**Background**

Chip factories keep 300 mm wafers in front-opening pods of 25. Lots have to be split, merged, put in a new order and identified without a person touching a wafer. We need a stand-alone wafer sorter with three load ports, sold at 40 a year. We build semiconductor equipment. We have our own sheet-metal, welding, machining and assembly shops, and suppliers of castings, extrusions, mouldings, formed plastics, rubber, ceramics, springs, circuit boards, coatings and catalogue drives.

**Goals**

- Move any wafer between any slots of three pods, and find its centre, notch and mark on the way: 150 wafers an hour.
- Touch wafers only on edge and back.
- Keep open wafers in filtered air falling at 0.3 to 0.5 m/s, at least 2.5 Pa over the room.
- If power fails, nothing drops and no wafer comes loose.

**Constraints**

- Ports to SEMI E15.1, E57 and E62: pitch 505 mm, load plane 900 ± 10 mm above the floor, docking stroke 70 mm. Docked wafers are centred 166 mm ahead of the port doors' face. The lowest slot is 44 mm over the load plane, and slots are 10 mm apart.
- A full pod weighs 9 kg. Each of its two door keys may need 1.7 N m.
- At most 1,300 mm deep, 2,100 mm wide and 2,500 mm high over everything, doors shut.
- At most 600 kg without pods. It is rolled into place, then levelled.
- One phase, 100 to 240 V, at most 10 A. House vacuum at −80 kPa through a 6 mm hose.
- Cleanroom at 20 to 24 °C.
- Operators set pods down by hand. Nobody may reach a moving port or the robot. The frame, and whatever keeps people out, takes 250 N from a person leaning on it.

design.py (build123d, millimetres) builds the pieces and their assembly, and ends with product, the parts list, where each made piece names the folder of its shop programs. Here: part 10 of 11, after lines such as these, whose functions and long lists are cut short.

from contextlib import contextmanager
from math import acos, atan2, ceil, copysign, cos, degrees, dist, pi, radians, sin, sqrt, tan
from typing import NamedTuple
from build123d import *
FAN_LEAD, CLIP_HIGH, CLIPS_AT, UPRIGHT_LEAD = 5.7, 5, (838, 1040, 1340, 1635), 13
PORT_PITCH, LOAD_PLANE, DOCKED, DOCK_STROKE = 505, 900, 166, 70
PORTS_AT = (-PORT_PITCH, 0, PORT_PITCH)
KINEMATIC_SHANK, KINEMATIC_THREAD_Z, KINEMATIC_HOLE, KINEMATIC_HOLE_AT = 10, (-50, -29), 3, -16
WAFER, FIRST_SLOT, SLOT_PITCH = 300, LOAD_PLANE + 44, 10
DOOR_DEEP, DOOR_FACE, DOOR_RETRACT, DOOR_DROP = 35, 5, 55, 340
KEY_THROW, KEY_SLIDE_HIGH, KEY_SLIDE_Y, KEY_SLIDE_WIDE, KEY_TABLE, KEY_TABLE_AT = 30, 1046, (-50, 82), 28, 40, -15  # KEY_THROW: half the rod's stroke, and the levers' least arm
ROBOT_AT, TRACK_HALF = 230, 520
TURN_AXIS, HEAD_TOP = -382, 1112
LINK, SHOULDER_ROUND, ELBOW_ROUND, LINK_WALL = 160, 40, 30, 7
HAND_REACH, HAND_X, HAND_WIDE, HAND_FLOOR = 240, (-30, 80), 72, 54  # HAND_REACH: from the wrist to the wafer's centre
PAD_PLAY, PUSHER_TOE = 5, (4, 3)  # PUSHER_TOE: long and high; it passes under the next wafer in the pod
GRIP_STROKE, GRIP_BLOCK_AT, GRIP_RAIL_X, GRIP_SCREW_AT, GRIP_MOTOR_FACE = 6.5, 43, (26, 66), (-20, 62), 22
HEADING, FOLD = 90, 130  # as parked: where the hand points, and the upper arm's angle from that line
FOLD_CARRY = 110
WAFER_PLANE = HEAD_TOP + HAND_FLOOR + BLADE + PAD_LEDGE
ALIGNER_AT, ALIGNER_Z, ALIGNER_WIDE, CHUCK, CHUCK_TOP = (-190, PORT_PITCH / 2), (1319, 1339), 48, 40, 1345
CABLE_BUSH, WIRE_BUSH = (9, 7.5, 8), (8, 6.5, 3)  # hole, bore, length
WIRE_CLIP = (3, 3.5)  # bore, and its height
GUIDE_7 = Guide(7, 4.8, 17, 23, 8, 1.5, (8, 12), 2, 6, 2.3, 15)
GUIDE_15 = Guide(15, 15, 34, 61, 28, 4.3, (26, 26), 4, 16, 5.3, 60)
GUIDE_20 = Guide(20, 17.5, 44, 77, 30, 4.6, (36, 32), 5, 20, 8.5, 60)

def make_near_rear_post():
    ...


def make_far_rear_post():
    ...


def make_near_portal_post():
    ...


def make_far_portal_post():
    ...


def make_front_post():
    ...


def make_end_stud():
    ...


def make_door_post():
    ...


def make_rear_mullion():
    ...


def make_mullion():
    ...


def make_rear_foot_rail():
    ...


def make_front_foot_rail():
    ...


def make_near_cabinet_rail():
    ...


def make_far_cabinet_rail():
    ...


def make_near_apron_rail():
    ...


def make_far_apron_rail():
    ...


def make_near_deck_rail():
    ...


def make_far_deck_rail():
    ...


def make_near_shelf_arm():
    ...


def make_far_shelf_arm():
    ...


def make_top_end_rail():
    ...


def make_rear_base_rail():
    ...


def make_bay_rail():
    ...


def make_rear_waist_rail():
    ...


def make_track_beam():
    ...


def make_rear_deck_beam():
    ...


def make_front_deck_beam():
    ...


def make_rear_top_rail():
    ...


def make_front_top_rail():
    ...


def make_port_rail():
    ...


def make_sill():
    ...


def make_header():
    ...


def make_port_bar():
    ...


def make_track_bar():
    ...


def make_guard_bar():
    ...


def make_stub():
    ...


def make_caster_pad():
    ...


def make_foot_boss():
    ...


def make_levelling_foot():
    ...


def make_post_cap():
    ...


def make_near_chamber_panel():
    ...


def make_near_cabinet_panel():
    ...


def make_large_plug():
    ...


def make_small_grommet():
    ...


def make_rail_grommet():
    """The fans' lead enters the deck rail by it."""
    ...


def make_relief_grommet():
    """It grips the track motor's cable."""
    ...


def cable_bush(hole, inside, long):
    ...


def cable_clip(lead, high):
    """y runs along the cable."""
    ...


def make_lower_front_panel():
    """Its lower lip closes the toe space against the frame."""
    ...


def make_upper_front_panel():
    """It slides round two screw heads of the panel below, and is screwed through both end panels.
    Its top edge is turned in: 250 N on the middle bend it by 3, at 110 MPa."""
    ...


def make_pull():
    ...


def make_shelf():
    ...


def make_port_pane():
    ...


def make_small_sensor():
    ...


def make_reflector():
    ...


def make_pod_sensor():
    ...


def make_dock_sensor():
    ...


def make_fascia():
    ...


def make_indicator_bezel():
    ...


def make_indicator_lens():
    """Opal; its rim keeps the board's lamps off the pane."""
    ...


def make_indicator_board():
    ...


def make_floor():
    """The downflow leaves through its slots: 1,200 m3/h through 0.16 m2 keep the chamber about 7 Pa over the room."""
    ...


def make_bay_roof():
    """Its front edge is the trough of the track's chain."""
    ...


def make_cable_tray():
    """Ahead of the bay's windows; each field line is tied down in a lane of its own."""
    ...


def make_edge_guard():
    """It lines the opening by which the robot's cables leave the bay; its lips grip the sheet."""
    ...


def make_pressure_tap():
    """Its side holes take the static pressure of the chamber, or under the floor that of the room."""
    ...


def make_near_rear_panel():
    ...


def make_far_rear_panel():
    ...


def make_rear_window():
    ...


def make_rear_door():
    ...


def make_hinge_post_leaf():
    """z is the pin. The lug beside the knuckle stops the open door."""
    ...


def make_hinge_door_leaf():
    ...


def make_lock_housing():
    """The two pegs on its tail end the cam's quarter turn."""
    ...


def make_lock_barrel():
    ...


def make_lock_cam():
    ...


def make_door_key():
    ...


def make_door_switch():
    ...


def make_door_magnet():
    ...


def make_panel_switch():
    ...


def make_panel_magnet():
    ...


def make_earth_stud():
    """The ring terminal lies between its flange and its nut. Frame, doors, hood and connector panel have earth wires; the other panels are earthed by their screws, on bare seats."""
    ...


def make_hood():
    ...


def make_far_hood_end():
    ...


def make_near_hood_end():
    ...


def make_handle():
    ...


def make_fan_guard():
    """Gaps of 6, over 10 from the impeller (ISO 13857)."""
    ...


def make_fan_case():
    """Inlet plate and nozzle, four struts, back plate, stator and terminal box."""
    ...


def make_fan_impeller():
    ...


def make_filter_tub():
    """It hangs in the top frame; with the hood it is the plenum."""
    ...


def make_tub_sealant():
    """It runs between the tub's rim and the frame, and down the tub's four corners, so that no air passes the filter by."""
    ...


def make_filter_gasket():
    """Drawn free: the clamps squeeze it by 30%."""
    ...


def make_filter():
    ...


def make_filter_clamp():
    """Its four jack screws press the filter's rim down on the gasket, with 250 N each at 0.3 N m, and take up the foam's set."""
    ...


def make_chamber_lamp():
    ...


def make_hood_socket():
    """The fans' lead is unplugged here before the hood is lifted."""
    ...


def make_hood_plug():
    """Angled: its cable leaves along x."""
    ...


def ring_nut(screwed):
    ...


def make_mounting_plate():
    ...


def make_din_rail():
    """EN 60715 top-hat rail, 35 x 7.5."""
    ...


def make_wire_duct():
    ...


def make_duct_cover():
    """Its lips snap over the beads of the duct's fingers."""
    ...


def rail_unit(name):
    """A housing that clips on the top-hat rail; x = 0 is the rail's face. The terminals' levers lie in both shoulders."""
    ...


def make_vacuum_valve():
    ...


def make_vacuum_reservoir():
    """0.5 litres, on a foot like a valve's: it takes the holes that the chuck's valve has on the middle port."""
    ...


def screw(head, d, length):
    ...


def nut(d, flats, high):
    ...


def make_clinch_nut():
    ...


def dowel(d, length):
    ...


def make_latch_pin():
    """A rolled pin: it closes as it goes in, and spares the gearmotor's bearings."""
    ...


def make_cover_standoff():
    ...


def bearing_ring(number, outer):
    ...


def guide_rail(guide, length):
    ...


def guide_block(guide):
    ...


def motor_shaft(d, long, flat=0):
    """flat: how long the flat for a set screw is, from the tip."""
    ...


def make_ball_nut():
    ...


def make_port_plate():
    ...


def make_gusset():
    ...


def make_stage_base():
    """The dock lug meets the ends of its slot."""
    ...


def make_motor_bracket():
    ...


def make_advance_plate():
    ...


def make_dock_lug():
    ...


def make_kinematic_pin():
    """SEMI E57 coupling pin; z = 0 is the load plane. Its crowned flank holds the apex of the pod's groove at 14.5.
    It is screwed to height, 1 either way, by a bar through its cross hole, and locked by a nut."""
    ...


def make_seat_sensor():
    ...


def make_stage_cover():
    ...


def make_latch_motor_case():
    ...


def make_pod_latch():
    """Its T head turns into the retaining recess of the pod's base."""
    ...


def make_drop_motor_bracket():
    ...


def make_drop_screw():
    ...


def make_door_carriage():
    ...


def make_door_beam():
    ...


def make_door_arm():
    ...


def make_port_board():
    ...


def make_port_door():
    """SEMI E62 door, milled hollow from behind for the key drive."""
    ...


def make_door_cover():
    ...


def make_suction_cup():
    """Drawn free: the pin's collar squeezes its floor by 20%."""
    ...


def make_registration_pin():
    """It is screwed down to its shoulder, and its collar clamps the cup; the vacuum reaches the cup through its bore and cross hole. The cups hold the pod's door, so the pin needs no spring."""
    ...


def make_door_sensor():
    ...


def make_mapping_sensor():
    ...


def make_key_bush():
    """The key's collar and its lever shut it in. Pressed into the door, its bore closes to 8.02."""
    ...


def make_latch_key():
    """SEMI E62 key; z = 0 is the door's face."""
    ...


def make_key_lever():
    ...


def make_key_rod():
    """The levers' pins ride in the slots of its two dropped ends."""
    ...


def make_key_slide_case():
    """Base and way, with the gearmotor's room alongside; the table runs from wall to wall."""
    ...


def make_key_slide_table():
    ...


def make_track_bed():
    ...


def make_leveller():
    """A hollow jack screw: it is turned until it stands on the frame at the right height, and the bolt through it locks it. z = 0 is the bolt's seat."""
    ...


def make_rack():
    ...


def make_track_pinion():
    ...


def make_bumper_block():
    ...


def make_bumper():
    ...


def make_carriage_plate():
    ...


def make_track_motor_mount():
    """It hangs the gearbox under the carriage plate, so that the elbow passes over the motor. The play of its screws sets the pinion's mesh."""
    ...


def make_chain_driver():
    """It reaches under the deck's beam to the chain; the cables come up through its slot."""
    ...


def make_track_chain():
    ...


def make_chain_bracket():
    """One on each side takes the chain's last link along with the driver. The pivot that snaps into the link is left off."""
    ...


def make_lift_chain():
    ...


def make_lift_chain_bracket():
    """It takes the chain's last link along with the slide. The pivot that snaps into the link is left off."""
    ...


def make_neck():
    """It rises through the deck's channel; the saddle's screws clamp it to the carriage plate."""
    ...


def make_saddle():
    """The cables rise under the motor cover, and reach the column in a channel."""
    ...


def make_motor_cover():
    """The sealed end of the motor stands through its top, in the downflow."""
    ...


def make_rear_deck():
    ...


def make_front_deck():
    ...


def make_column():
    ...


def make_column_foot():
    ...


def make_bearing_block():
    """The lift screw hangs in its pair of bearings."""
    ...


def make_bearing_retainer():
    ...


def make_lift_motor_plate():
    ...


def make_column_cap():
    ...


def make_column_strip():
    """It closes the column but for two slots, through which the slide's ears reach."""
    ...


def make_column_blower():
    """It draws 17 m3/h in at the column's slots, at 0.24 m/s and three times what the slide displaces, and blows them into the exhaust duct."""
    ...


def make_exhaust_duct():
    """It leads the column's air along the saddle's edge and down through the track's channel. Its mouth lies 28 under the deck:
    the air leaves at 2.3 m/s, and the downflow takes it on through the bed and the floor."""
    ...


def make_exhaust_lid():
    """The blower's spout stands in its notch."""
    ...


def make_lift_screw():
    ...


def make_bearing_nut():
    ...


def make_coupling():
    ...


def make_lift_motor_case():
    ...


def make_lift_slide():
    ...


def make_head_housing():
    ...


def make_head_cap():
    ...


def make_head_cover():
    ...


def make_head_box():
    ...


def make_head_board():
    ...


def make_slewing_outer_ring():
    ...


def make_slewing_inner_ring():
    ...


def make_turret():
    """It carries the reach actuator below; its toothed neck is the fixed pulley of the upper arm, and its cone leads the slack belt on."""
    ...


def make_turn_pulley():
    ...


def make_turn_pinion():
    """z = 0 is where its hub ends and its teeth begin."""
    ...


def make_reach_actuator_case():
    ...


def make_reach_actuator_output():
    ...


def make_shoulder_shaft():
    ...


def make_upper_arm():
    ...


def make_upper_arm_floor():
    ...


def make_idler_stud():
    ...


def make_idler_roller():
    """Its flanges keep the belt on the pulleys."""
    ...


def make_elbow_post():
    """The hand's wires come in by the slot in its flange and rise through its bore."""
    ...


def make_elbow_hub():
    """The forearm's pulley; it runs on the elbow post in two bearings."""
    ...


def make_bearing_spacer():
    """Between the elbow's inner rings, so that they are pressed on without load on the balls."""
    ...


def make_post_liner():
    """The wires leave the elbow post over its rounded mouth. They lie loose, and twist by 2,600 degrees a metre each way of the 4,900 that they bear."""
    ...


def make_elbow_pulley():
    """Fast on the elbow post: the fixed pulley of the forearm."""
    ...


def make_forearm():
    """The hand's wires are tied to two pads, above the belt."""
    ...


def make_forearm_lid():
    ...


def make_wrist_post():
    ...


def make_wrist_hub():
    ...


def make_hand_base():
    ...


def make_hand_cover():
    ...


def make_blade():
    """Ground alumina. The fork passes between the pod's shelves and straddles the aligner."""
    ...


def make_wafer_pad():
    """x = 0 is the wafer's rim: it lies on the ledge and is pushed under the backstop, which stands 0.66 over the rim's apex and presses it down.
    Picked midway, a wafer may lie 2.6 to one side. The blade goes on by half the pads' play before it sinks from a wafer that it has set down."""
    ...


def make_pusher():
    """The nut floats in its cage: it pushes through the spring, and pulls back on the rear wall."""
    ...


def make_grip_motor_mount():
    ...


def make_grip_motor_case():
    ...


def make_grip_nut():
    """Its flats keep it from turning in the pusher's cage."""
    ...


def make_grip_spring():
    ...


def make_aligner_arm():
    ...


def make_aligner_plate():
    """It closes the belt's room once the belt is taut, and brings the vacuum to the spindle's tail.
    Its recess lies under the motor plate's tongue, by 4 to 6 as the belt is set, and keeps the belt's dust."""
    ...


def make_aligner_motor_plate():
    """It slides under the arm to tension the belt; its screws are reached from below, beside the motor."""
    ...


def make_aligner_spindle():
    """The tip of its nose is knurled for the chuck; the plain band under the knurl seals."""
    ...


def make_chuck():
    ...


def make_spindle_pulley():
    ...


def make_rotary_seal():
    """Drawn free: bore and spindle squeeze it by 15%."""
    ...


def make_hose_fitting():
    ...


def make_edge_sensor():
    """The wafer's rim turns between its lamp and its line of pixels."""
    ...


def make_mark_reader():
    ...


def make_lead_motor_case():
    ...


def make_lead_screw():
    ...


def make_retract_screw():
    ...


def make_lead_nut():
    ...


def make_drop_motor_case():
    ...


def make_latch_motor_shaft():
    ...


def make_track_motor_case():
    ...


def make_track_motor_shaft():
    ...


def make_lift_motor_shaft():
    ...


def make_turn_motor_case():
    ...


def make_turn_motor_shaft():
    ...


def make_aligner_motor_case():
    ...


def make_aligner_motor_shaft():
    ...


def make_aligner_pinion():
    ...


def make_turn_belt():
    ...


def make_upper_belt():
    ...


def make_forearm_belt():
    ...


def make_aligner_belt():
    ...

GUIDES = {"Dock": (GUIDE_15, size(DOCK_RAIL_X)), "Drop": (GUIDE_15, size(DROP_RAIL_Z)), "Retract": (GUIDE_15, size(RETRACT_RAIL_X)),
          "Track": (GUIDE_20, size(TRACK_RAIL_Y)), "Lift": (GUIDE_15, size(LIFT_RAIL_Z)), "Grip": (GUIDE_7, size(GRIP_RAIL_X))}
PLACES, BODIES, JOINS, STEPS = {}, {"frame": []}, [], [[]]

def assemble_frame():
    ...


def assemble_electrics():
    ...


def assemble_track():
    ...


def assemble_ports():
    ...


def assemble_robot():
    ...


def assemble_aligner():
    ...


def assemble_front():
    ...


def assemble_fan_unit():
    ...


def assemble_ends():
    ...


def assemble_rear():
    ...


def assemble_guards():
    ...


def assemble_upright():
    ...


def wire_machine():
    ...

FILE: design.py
def sorting_cycle():
    """The ports dock and open; a wafer goes from the first slot of port 2, by the aligner, to the top slot of port 1.
    The hand picks with the wafer midway between its backstops."""
    def ports(move, value):
        return {f"{move} {n}": round(value, 2) for n in (1, 2, 3)}

    def reach(x):
        return round(FOLD - degrees(acos((x - TURN_AXIS - HAND_REACH) / (2 * LINK))), 2)
    carry, first, last, chuck = FOLD - FOLD_CARRY, FIRST_SLOT - WAFER_PLANE, FIRST_SLOT + 24 * SLOT_PITCH - WAFER_PLANE, CHUCK_TOP - WAFER_PLANE
    moves = [
        ({**ports("pod latch", 90), **ports("dock", DOCK_STROKE), "reach": carry, "track": -ROBOT_AT}, 0.7),
        ({**ports("keys", 2 * KEY_THROW), "turn": -HEADING}, 0.6),
        (ports("door retract", DOOR_RETRACT), 0.4),
        ({**ports("door lift", DOOR_DROP), "lift": first - 4}, 1.0),
        ({"reach": reach(DOCKED + PAD_PLAY / 2)}, 0.6),
        ({"lift": first + 4}, 0.2),
        ({"grip": GRIP_STROKE - 0.5}, 0.1),
        ({"reach": carry, "grip give": 1}, 0.5),
        ({"lift": chuck + 6, "reach": reach(ALIGNER_AT[0])}, 0.8),
        ({"track": ALIGNER_AT[1] - ROBOT_AT}, 0.4),
        ({"lift": chuck, "grip give": 0}, 0.1),
        ({"grip": 0, "reach": reach(ALIGNER_AT[0] + PAD_PLAY / 2)}, 0.1),
        ({"lift": chuck - 3}, 0.1),
        ({"aligner": 360}, 0.4),
        ({"lift": chuck + 6}, 0.2),
        ({"grip": GRIP_STROKE - 0.5}, 0.1),
        ({"track": PORTS_AT[0] - ROBOT_AT, "grip give": 1}, 0.8),
        ({"lift": last + 4}, 0.4),
        ({"reach": reach(DOCKED)}, 0.7),
    ]
    return [{"move": {**move, **ports("fan", 200 * k)}, "seconds": seconds} for k, (move, seconds) in enumerate(moves, 1)]


def copies(name, piece):
    return [place * piece for place in PLACES[name]]


if __name__ == "__main__":
    assemble_frame()
    assemble_electrics()
    assemble_track()
    assemble_ports()
    assemble_aligner()
    assemble_robot()
    assemble_front()
    assemble_fan_unit()
    assemble_rear()
    assemble_ends()
    assemble_guards()
    assemble_upright()
    wire_machine()
    assembly = Compound(children=[
        *copies("Near rear post", make_near_rear_post()),  # Near rear post
        *copies("Rear foot rail", make_rear_foot_rail()),  # Rear foot rail
        *copies("End stud", make_end_stud()),  # End stud
        *copies("Near cabinet rail", make_near_cabinet_rail()),  # Near cabinet rail
        *copies("Near deck rail", make_near_deck_rail()),  # Near deck rail
        *copies("Top end rail", make_top_end_rail()),  # Top end rail
        *copies("Near portal post", make_near_portal_post()),  # Near portal post
        *copies("Guard bar", make_guard_bar()),  # Guard bar
        *copies("Front foot rail", make_front_foot_rail()),  # Front foot rail
        *copies("Near apron rail", make_near_apron_rail()),  # Near apron rail
        *copies("Front post", make_front_post()),  # Front post
        *copies("Near shelf arm", make_near_shelf_arm()),  # Near shelf arm
        *copies("Stub", make_stub()),  # Stub
        *copies("Foot boss", make_foot_boss()),  # Foot boss
        *copies("Caster pad", make_caster_pad()),  # Caster pad
        *copies("Rear base rail", make_rear_base_rail()),  # Rear base rail
        *copies("Far rear post", make_far_rear_post()),  # Far rear post
        *copies("Far cabinet rail", make_far_cabinet_rail()),  # Far cabinet rail
        *copies("Far deck rail", make_far_deck_rail()),  # Far deck rail
        *copies("Far portal post", make_far_portal_post()),  # Far portal post
        *copies("Far apron rail", make_far_apron_rail()),  # Far apron rail
        *copies("Far shelf arm", make_far_shelf_arm()),  # Far shelf arm
        *copies("Bay rail", make_bay_rail()),  # Bay rail
        *copies("Cable tray", make_cable_tray()),  # Cable tray
        *copies("Track beam", make_track_beam()),  # Track beam
        *copies("Track bar", make_track_bar()),  # Track bar
        *copies("Front deck beam", make_front_deck_beam()),  # Front deck beam
        *copies("Door post", make_door_post()),  # Door post
        *copies("Rear waist rail", make_rear_waist_rail()),  # Rear waist rail
        *copies("Rear deck beam", make_rear_deck_beam()),  # Rear deck beam
        *copies("Rear top rail", make_rear_top_rail()),  # Rear top rail
        *copies("Rear mullion", make_rear_mullion()),  # Rear mullion
        *copies("Port rail", make_port_rail()),  # Port rail
        *copies("Port bar", make_port_bar()),  # Port bar
        *copies("Sill", make_sill()),  # Sill
        *copies("Header", make_header()),  # Header
        *copies("Front top rail", make_front_top_rail()),  # Front top rail
        *copies("Mullion", make_mullion()),  # Mullion
        *copies("Post cap", make_post_cap()),  # Post cap
        *copies("Floor", make_floor()),  # Floor
        *copies("Bay roof", make_bay_roof()),  # Bay roof
        *copies("Clinch nut", make_clinch_nut()),  # Clinch nut
        *copies("Earth stud", make_earth_stud()),  # Earth stud
        *copies("Edge guard", make_edge_guard()),  # Edge guard
        *copies("Rail grommet", make_rail_grommet()),  # Rail grommet
        *copies("Pressure tap", make_pressure_tap()),  # Pressure tap
        *copies("Levelling foot", make_levelling_foot()),  # Levelling foot
        *copies("Lock nut M16", nut(16, 24, 14.8)),  # Lock nut M16
        *copies("Mounting plate", make_mounting_plate()),  # Mounting plate
        *copies("Din rail", make_din_rail()),  # Din rail
        *copies("Wire duct", make_wire_duct()),  # Wire duct
        *copies("Button screw M4x6", screw("Button", 4, 6)),  # Button screw M4x6
        *copies("Main breaker", rail_unit("Main breaker")),  # Main breaker
        *copies("Line filter", rail_unit("Line filter")),  # Line filter
        *copies("Motor supply", rail_unit("Motor supply")),  # Motor supply
        *copies("Control supply", rail_unit("Control supply")),  # Control supply
        *copies("Contactor", rail_unit("Contactor")),  # Contactor
        *copies("Guard terminals", rail_unit("Guard terminals")),  # Guard terminals
        *copies("Safety relay", rail_unit("Safety relay")),  # Safety relay
        *copies("Fuse module", rail_unit("Fuse module")),  # Fuse module
        *copies("Terminal block", rail_unit("Terminal block")),  # Terminal block
        *copies("Button screw M4x8", screw("Button", 4, 8)),  # Button screw M4x8
        *copies("Servo drive", rail_unit("Servo drive")),  # Servo drive
        *copies("Motor fuse module", rail_unit("Motor fuse module")),  # Motor fuse module
        *copies("Input output module", rail_unit("Input output module")),  # Input output module
        *copies("Network switch", rail_unit("Network switch")),  # Network switch
        *copies("Controller", rail_unit("Controller")),  # Controller
        *copies("Pressure sensor", rail_unit("Pressure sensor")),  # Pressure sensor
        *copies("Zone contactor", rail_unit("Zone contactor")),  # Zone contactor
        *copies("Brake chopper", rail_unit("Brake chopper")),  # Brake chopper
        *copies("Track bed", make_track_bed()),  # Track bed
        *copies("Rack", make_rack()),  # Rack
        *copies("Cap screw M5x20", screw("Cap", 5, 20)),  # Cap screw M5x20
        *copies("Track rail", guide_rail(*GUIDES["Track"])),  # Track rail
        *copies("Track block", guide_block(GUIDE_20)),  # Track block
        *copies("Bumper block", make_bumper_block()),  # Bumper block
        *copies("Cap screw M6x25", screw("Cap", 6, 25)),  # Cap screw M6x25
        *copies("Bumper", make_bumper()),  # Bumper
        *copies("Leveller", make_leveller()),  # Leveller
        *copies("Cap screw M6x20", screw("Cap", 6, 20)),  # Cap screw M6x20
        *copies("Carriage plate", make_carriage_plate()),  # Carriage plate
        *copies("Track motor case", make_track_motor_case()),  # Track motor case
        *copies("Track motor shaft", make_track_motor_shaft()),  # Track motor shaft
        *copies("Cap screw M5x16", screw("Cap", 5, 16)),  # Cap screw M5x16
        *copies("Track pinion", make_track_pinion()),  # Track pinion
        *copies("Track motor mount", make_track_motor_mount()),  # Track motor mount
        *copies("Set screw M5x6", screw("Set", 5, 6)),  # Set screw M5x6
        *copies("Chain driver", make_chain_driver()),  # Chain driver
        *copies("Chain bracket", make_chain_bracket()),  # Chain bracket
        *copies("Cap screw M5x14", screw("Cap", 5, 14)),  # Cap screw M5x14
        *copies("Button screw M5x12", screw("Button", 5, 12)),  # Button screw M5x12
        *copies("Track chain", make_track_chain()),  # Track chain
        *copies("Rear deck", make_rear_deck()),  # Rear deck
        *copies("Front deck", make_front_deck()),  # Front deck
        *copies("Port plate", make_port_plate()),  # Port plate
        *copies("Drop rail", guide_rail(*GUIDES["Drop"])),  # Drop rail
        *copies("Cap screw M4x16", screw("Cap", 4, 16)),  # Cap screw M4x16
        *copies("Drop block", guide_block(GUIDE_15)),  # Drop block
        *copies("Stop pin", dowel(6, 24)),  # Stop pin
        *copies("Drop sensor", make_small_sensor()),  # Drop sensor
        *copies("Door carriage", make_door_carriage()),  # Door carriage
        *copies("Drop nut", make_ball_nut()),  # Drop nut
        *copies("Cap screw M4x20", screw("Cap", 4, 20)),  # Cap screw M4x20
        *copies("Retract rail", guide_rail(*GUIDES["Retract"])),  # Retract rail
        *copies("Retract block", guide_block(GUIDE_15)),  # Retract block
        *copies("Door beam", make_door_beam()),  # Door beam
        *copies("Retract nut", make_lead_nut()),  # Retract nut
        *copies("Cap screw M3x10", screw("Cap", 3, 10)),  # Cap screw M3x10
        *copies("Cap screw M4x25", screw("Cap", 4, 25)),  # Cap screw M4x25
        *copies("Motor bracket", make_motor_bracket()),  # Motor bracket
        *copies("Retract motor case", make_lead_motor_case()),  # Retract motor case
        *copies("Retract screw", make_retract_screw()),  # Retract screw
        *copies("Cap screw M3x12", screw("Cap", 3, 12)),  # Cap screw M3x12
        *copies("Countersunk screw M4x20", screw("Countersunk", 4, 20)),  # Countersunk screw M4x20
        *copies("Drop motor bracket", make_drop_motor_bracket()),  # Drop motor bracket
        *copies("Gusset", make_gusset()),  # Gusset
        *copies("Countersunk screw M5x20", screw("Countersunk", 5, 20)),  # Countersunk screw M5x20
        *copies("Stage base", make_stage_base()),  # Stage base
        *copies("Bearing 608 outer", bearing_ring("608", outer=True)),  # Bearing 608 outer
        *copies("Bearing 608 inner", bearing_ring("608", outer=False)),  # Bearing 608 inner
        *copies("Drop motor case", make_drop_motor_case()),  # Drop motor case
        *copies("Drop screw", make_drop_screw()),  # Drop screw
        *copies("Dock rail", guide_rail(*GUIDES["Dock"])),  # Dock rail
        *copies("Dock block", guide_block(GUIDE_15)),  # Dock block
        *copies("Advance plate", make_advance_plate()),  # Advance plate
        *copies("Dock lug", make_dock_lug()),  # Dock lug
        *copies("Dock nut", make_lead_nut()),  # Dock nut
        *copies("Latch motor case", make_latch_motor_case()),  # Latch motor case
        *copies("Latch motor shaft", make_latch_motor_shaft()),  # Latch motor shaft
        *copies("Pod latch", make_pod_latch()),  # Pod latch
        *copies("Latch pin", make_latch_pin()),  # Latch pin
        *copies("Kinematic pin", make_kinematic_pin()),  # Kinematic pin
        *copies("Pin nut", nut(KINEMATIC_SHANK, 16, 5)),  # Pin nut
        *copies("Seat sensor", make_seat_sensor()),  # Seat sensor
        *copies("Cover standoff", make_cover_standoff()),  # Cover standoff
        *copies("Dock motor case", make_lead_motor_case()),  # Dock motor case
        *copies("Dock screw", make_lead_screw()),  # Dock screw
        *copies("Vacuum valve", make_vacuum_valve()),  # Vacuum valve
        *copies("Port board", make_port_board()),  # Port board
        *copies("Button screw M3x8", screw("Button", 3, 8)),  # Button screw M3x8
        *copies("Port door", make_port_door()),  # Port door
        *copies("Key slide case", make_key_slide_case()),  # Key slide case
        *copies("Key slide table", make_key_slide_table()),  # Key slide table
        *copies("Door sensor", make_door_sensor()),  # Door sensor
        *copies("Suction cup", make_suction_cup()),  # Suction cup
        *copies("Registration pin", make_registration_pin()),  # Registration pin
        *copies("Key bush", make_key_bush()),  # Key bush
        *copies("Latch key", make_latch_key()),  # Latch key
        *copies("Key lever", make_key_lever()),  # Key lever
        *copies("Small pin", dowel(3, 10)),  # Small pin
        *copies("Set screw M4x5", screw("Set", 4, 5)),  # Set screw M4x5
        *copies("Key rod", make_key_rod()),  # Key rod
        *copies("Mapping sensor", make_mapping_sensor()),  # Mapping sensor
        *copies("Door cover", make_door_cover()),  # Door cover
        *copies("Door arm", make_door_arm()),  # Door arm
        *copies("Button screw M3x6", screw("Button", 3, 6)),  # Button screw M3x6
        *copies("Countersunk screw M6x25", screw("Countersunk", 6, 25)),  # Countersunk screw M6x25
        *copies("Cap screw M3x16", screw("Cap", 3, 16)),  # Cap screw M3x16
        *copies("Vacuum reservoir", make_vacuum_reservoir()),  # Vacuum reservoir
        *copies("Aligner arm", make_aligner_arm()),  # Aligner arm
        *copies("Bearing 688 outer", bearing_ring("688", outer=True)),  # Bearing 688 outer
        *copies("Bearing 688 inner", bearing_ring("688", outer=False)),  # Bearing 688 inner
        *copies("Aligner spindle", make_aligner_spindle()),  # Aligner spindle
        *copies("Chuck", make_chuck()),  # Chuck
        *copies("Spindle pulley", make_spindle_pulley()),  # Spindle pulley
        *copies("Set screw M3x4", screw("Set", 3, 4)),  # Set screw M3x4
        *copies("Aligner plate", make_aligner_plate()),  # Aligner plate
        *copies("Aligner motor plate", make_aligner_motor_plate()),  # Aligner motor plate

        *copies("Rotary seal", make_rotary_seal()),  # Rotary seal
        *copies("Hose fitting", make_hose_fitting()),  # Hose fitting
        *copies("Aligner motor case", make_aligner_motor_case()),  # Aligner motor case
        *copies("Aligner motor shaft", make_aligner_motor_shaft()),  # Aligner motor shaft
        *copies("Cap screw M2.5x10", screw("Cap", 2.5, 10)),  # Cap screw M2.5x10
        *copies("Aligner pinion", make_aligner_pinion()),  # Aligner pinion
        *copies("Set screw M3x3", screw("Set", 3, 3)),  # Set screw M3x3
        *copies("Aligner belt", make_aligner_belt()),  # Aligner belt
        *copies("Edge sensor", make_edge_sensor()),  # Edge sensor
        *copies("Mark reader", make_mark_reader()),  # Mark reader
        *copies("Cap screw M3x35", screw("Cap", 3, 35)),  # Cap screw M3x35
        *copies("Neck", make_neck()),  # Neck
        *copies("Column", make_column()),  # Column
        *copies("Lift rail", guide_rail(*GUIDES["Lift"])),  # Lift rail
        *copies("Lift block", guide_block(GUIDE_15)),  # Lift block
        *copies("Lift chain", make_lift_chain()),  # Lift chain
        *copies("Countersunk screw M3x16", screw("Countersunk", 3, 16)),  # Countersunk screw M3x16
        *copies("Lift slide", make_lift_slide()),  # Lift slide
        *copies("Lift chain bracket", make_lift_chain_bracket()),  # Lift chain bracket
        *copies("Cap screw M4x12", screw("Cap", 4, 12)),  # Cap screw M4x12
        *copies("Lift nut", make_ball_nut()),  # Lift nut
        *copies("Bearing block", make_bearing_block()),  # Bearing block
        *copies("Lift screw", make_lift_screw()),  # Lift screw
        *copies("Bearing nut", make_bearing_nut()),  # Bearing nut
        *copies("Bearing retainer", make_bearing_retainer()),  # Bearing retainer
        *copies("Coupling", make_coupling()),  # Coupling
        *copies("Column foot", make_column_foot()),  # Column foot
        *copies("Lift motor plate", make_lift_motor_plate()),  # Lift motor plate
        *copies("Lift motor case", make_lift_motor_case()),  # Lift motor case
        *copies("Lift motor shaft", make_lift_motor_shaft()),  # Lift motor shaft
        *copies("Countersunk screw M5x16", screw("Countersunk", 5, 16)),  # Countersunk screw M5x16
        *copies("Column strip", make_column_strip()),  # Column strip
        *copies("Column cap", make_column_cap()),  # Column cap
        *copies("Button screw M4x12", screw("Button", 4, 12)),  # Button screw M4x12
        *copies("Saddle", make_saddle()),  # Saddle
        *copies("Exhaust duct", make_exhaust_duct()),  # Exhaust duct
        *copies("Exhaust lid", make_exhaust_lid()),  # Exhaust lid
        *copies("Button screw M4x20", screw("Button", 4, 20)),  # Button screw M4x20
        *copies("Column blower", make_column_blower()),  # Column blower
        *copies("Cap screw M4x30", screw("Cap", 4, 30)),  # Cap screw M4x30
        *copies("Cap screw M8x20", screw("Cap", 8, 20)),  # Cap screw M8x20
        *copies("Head housing", make_head_housing()),  # Head housing
        *copies("Slewing outer ring", make_slewing_outer_ring()),  # Slewing outer ring
        *copies("Slewing inner ring", make_slewing_inner_ring()),  # Slewing inner ring
        *copies("Turn motor case", make_turn_motor_case()),  # Turn motor case
        *copies("Turn motor shaft", make_turn_motor_shaft()),  # Turn motor shaft
        *copies("Cap screw M3x8", screw("Cap", 3, 8)),  # Cap screw M3x8
        *copies("Turret", make_turret()),  # Turret
        *copies("Bearing 6804 outer", bearing_ring("6804", outer=True)),  # Bearing 6804 outer
        *copies("Bearing 6804 inner", bearing_ring("6804", outer=False)),  # Bearing 6804 inner
        *copies("Shoulder shaft", make_shoulder_shaft()),  # Shoulder shaft
        *copies("Reach actuator case", make_reach_actuator_case()),  # Reach actuator case
        *copies("Reach actuator output", make_reach_actuator_output()),  # Reach actuator output
        *copies("Turn pinion", make_turn_pinion()),  # Turn pinion
        *copies("Turn pulley", make_turn_pulley()),  # Turn pulley
        *copies("Cap screw M4x35", screw("Cap", 4, 35)),  # Cap screw M4x35
        *copies("Turn belt", make_turn_belt()),  # Turn belt
        *copies("Head cap", make_head_cap()),  # Head cap
        *copies("Head cover", make_head_cover()),  # Head cover
        *copies("Head box", make_head_box()),  # Head box
        *copies("Cable bush", cable_bush(*CABLE_BUSH)),  # Cable bush
        *copies("Head board", make_head_board()),  # Head board
        *copies("Countersunk screw M3x8", screw("Countersunk", 3, 8)),  # Countersunk screw M3x8
        *copies("Upper arm floor", make_upper_arm_floor()),  # Upper arm floor
        *copies("Wire bush", cable_bush(*WIRE_BUSH)),  # Wire bush
        *copies("Idler stud", make_idler_stud()),  # Idler stud
        *copies("Idler roller", make_idler_roller()),  # Idler roller
        *copies("Elbow post", make_elbow_post()),  # Elbow post
        *copies("Upper belt", make_upper_belt()),  # Upper belt
        *copies("Upper arm", make_upper_arm()),  # Upper arm
        *copies("Wire clip", cable_clip(*WIRE_CLIP)),  # Wire clip
        *copies("Countersunk screw M3x35", screw("Countersunk", 3, 35)),  # Countersunk screw M3x35
        *copies("Elbow hub", make_elbow_hub()),  # Elbow hub
        *copies("Post liner", make_post_liner()),  # Post liner
        *copies("Bearing spacer", make_bearing_spacer()),  # Bearing spacer
        *copies("Bearing 6800 outer", bearing_ring("6800", outer=True)),  # Bearing 6800 outer
        *copies("Bearing 6800 inner", bearing_ring("6800", outer=False)),  # Bearing 6800 inner
        *copies("Forearm", make_forearm()),  # Forearm
        *copies("Countersunk screw M3x10", screw("Countersunk", 3, 10)),  # Countersunk screw M3x10
        *copies("Wrist hub", make_wrist_hub()),  # Wrist hub
        *copies("Wrist post", make_wrist_post()),  # Wrist post
        *copies("Countersunk screw M5x12", screw("Countersunk", 5, 12)),  # Countersunk screw M5x12
        *copies("Elbow pulley", make_elbow_pulley()),  # Elbow pulley
        *copies("Forearm belt", make_forearm_belt()),  # Forearm belt
        *copies("Forearm lid", make_forearm_lid()),  # Forearm lid
        *copies("Hand base", make_hand_base()),  # Hand base
        *copies("Grip rail", guide_rail(*GUIDES["Grip"])),  # Grip rail
        *copies("Cap screw M2x6", screw("Cap", 2, 6)),  # Cap screw M2x6
        *copies("Grip block", guide_block(GUIDE_7)),  # Grip block
        *copies("Blade", make_blade()),  # Blade
        *copies("Wafer pad", make_wafer_pad()),  # Wafer pad
        *copies("Grip motor mount", make_grip_motor_mount()),  # Grip motor mount
        *copies("Grip motor case", make_grip_motor_case()),  # Grip motor case
        *copies("Grip screw", motor_shaft(3, 41)),  # Grip screw
        *copies("Pusher", make_pusher()),  # Pusher
        *copies("Grip nut", make_grip_nut()),  # Grip nut
        *copies("Grip spring", make_grip_spring()),  # Grip spring
        *copies("Cap screw M2x4", screw("Cap", 2, 4)),  # Cap screw M2x4
        *copies("Hand cover", make_hand_cover()),  # Hand cover
        *copies("Cap screw M8x45", screw("Cap", 8, 45)),  # Cap screw M8x45
        *copies("Motor cover", make_motor_cover()),  # Motor cover
        *copies("Relief grommet", make_relief_grommet()),  # Relief grommet
        *copies("Small grommet", make_small_grommet()),  # Small grommet
        *copies("Shelf", make_shelf()),  # Shelf
        *copies("Stage cover", make_stage_cover()),  # Stage cover
        *copies("Port pane", make_port_pane()),  # Port pane
        *copies("Reflector", make_reflector()),  # Reflector
        *copies("Protrusion sensor", make_small_sensor()),  # Protrusion sensor
        *copies("Dock sensor", make_dock_sensor()),  # Dock sensor
        *copies("Pod sensor", make_pod_sensor()),  # Pod sensor
        *copies("Countersunk screw M4x12", screw("Countersunk", 4, 12)),  # Countersunk screw M4x12
        *copies("Fascia", make_fascia()),  # Fascia
        *copies("Indicator bezel", make_indicator_bezel()),  # Indicator bezel
        *copies("Indicator lens", make_indicator_lens()),  # Indicator lens
        *copies("Indicator board", make_indicator_board()),  # Indicator board
        *copies("Button screw M3x12", screw("Button", 3, 12)),  # Button screw M3x12
        *copies("Lower front panel", make_lower_front_panel()),  # Lower front panel
        *copies("Cap screw M4x8", screw("Cap", 4, 8)),  # Cap screw M4x8
        *copies("Upper front panel", make_upper_front_panel()),  # Upper front panel
        *copies("Panel switch", make_panel_switch()),  # Panel switch
        *copies("Panel magnet", make_panel_magnet()),  # Panel magnet
        *copies("Pull", make_pull()),  # Pull
        *copies("Chamber lamp", make_chamber_lamp()),  # Chamber lamp
        *copies("Cap screw M4x10", screw("Cap", 4, 10)),  # Cap screw M4x10
        *copies("Filter tub", make_filter_tub()),  # Filter tub
        *copies("Tub sealant", make_tub_sealant()),  # Tub sealant
        *copies("Filter gasket", make_filter_gasket()),  # Filter gasket
        *copies("Filter", make_filter()),  # Filter
        *copies("Filter clamp", make_filter_clamp()),  # Filter clamp
        *copies("Set screw M5x16", screw("Set", 5, 16)),  # Set screw M5x16
        *copies("Hood", make_hood()),  # Hood
        *copies("Hood socket", make_hood_socket()),  # Hood socket
        *copies("Hood plug", make_hood_plug()),  # Hood plug
        *copies("Near hood end", make_near_hood_end()),  # Near hood end
        *copies("Far hood end", make_far_hood_end()),  # Far hood end
        *copies("Hood earth stud", make_earth_stud()),  # Hood earth stud
        *copies("Fan case", make_fan_case()),  # Fan case
        *copies("Fan impeller", make_fan_impeller()),  # Fan impeller
        *copies("Fan guard", make_fan_guard()),  # Fan guard
        *copies("Button screw M4x10", screw("Button", 4, 10)),  # Button screw M4x10
        *copies("Handle", make_handle()),  # Handle
        *copies("Duct cover", make_duct_cover()),  # Duct cover
        *copies("Near rear panel", make_near_rear_panel()),  # Near rear panel
        *copies("Far rear panel", make_far_rear_panel()),  # Far rear panel
        *copies("Rear window", make_rear_window()),  # Rear window
        *copies("Door switch", make_door_switch()),  # Door switch
        *copies("Rear door", make_rear_door()),  # Rear door
        *copies("Door magnet", make_door_magnet()),  # Door magnet
        *copies("Hinge door leaf", make_hinge_door_leaf()),  # Hinge door leaf
        *copies("Hinge post leaf", make_hinge_post_leaf()),  # Hinge post leaf
        *copies("Lock housing", make_lock_housing()),  # Lock housing
        *copies("Lock barrel", make_lock_barrel()),  # Lock barrel
        *copies("Door key", make_door_key()),  # Door key
        *copies("Ring nut M22", ring_nut(22)),  # Ring nut M22
        *copies("Countersunk screw M4x10", screw("Countersunk", 4, 10)),  # Countersunk screw M4x10
        *copies("Lock cam", make_lock_cam()),  # Lock cam
        *copies("Near chamber panel", make_near_chamber_panel()),  # Near chamber panel
        *copies("Cable clip", cable_clip(FAN_LEAD, CLIP_HIGH)),  # Cable clip
        *copies("Near cabinet panel", make_near_cabinet_panel()),  # Near cabinet panel
        *copies("Large plug", make_large_plug()),  # Large plug
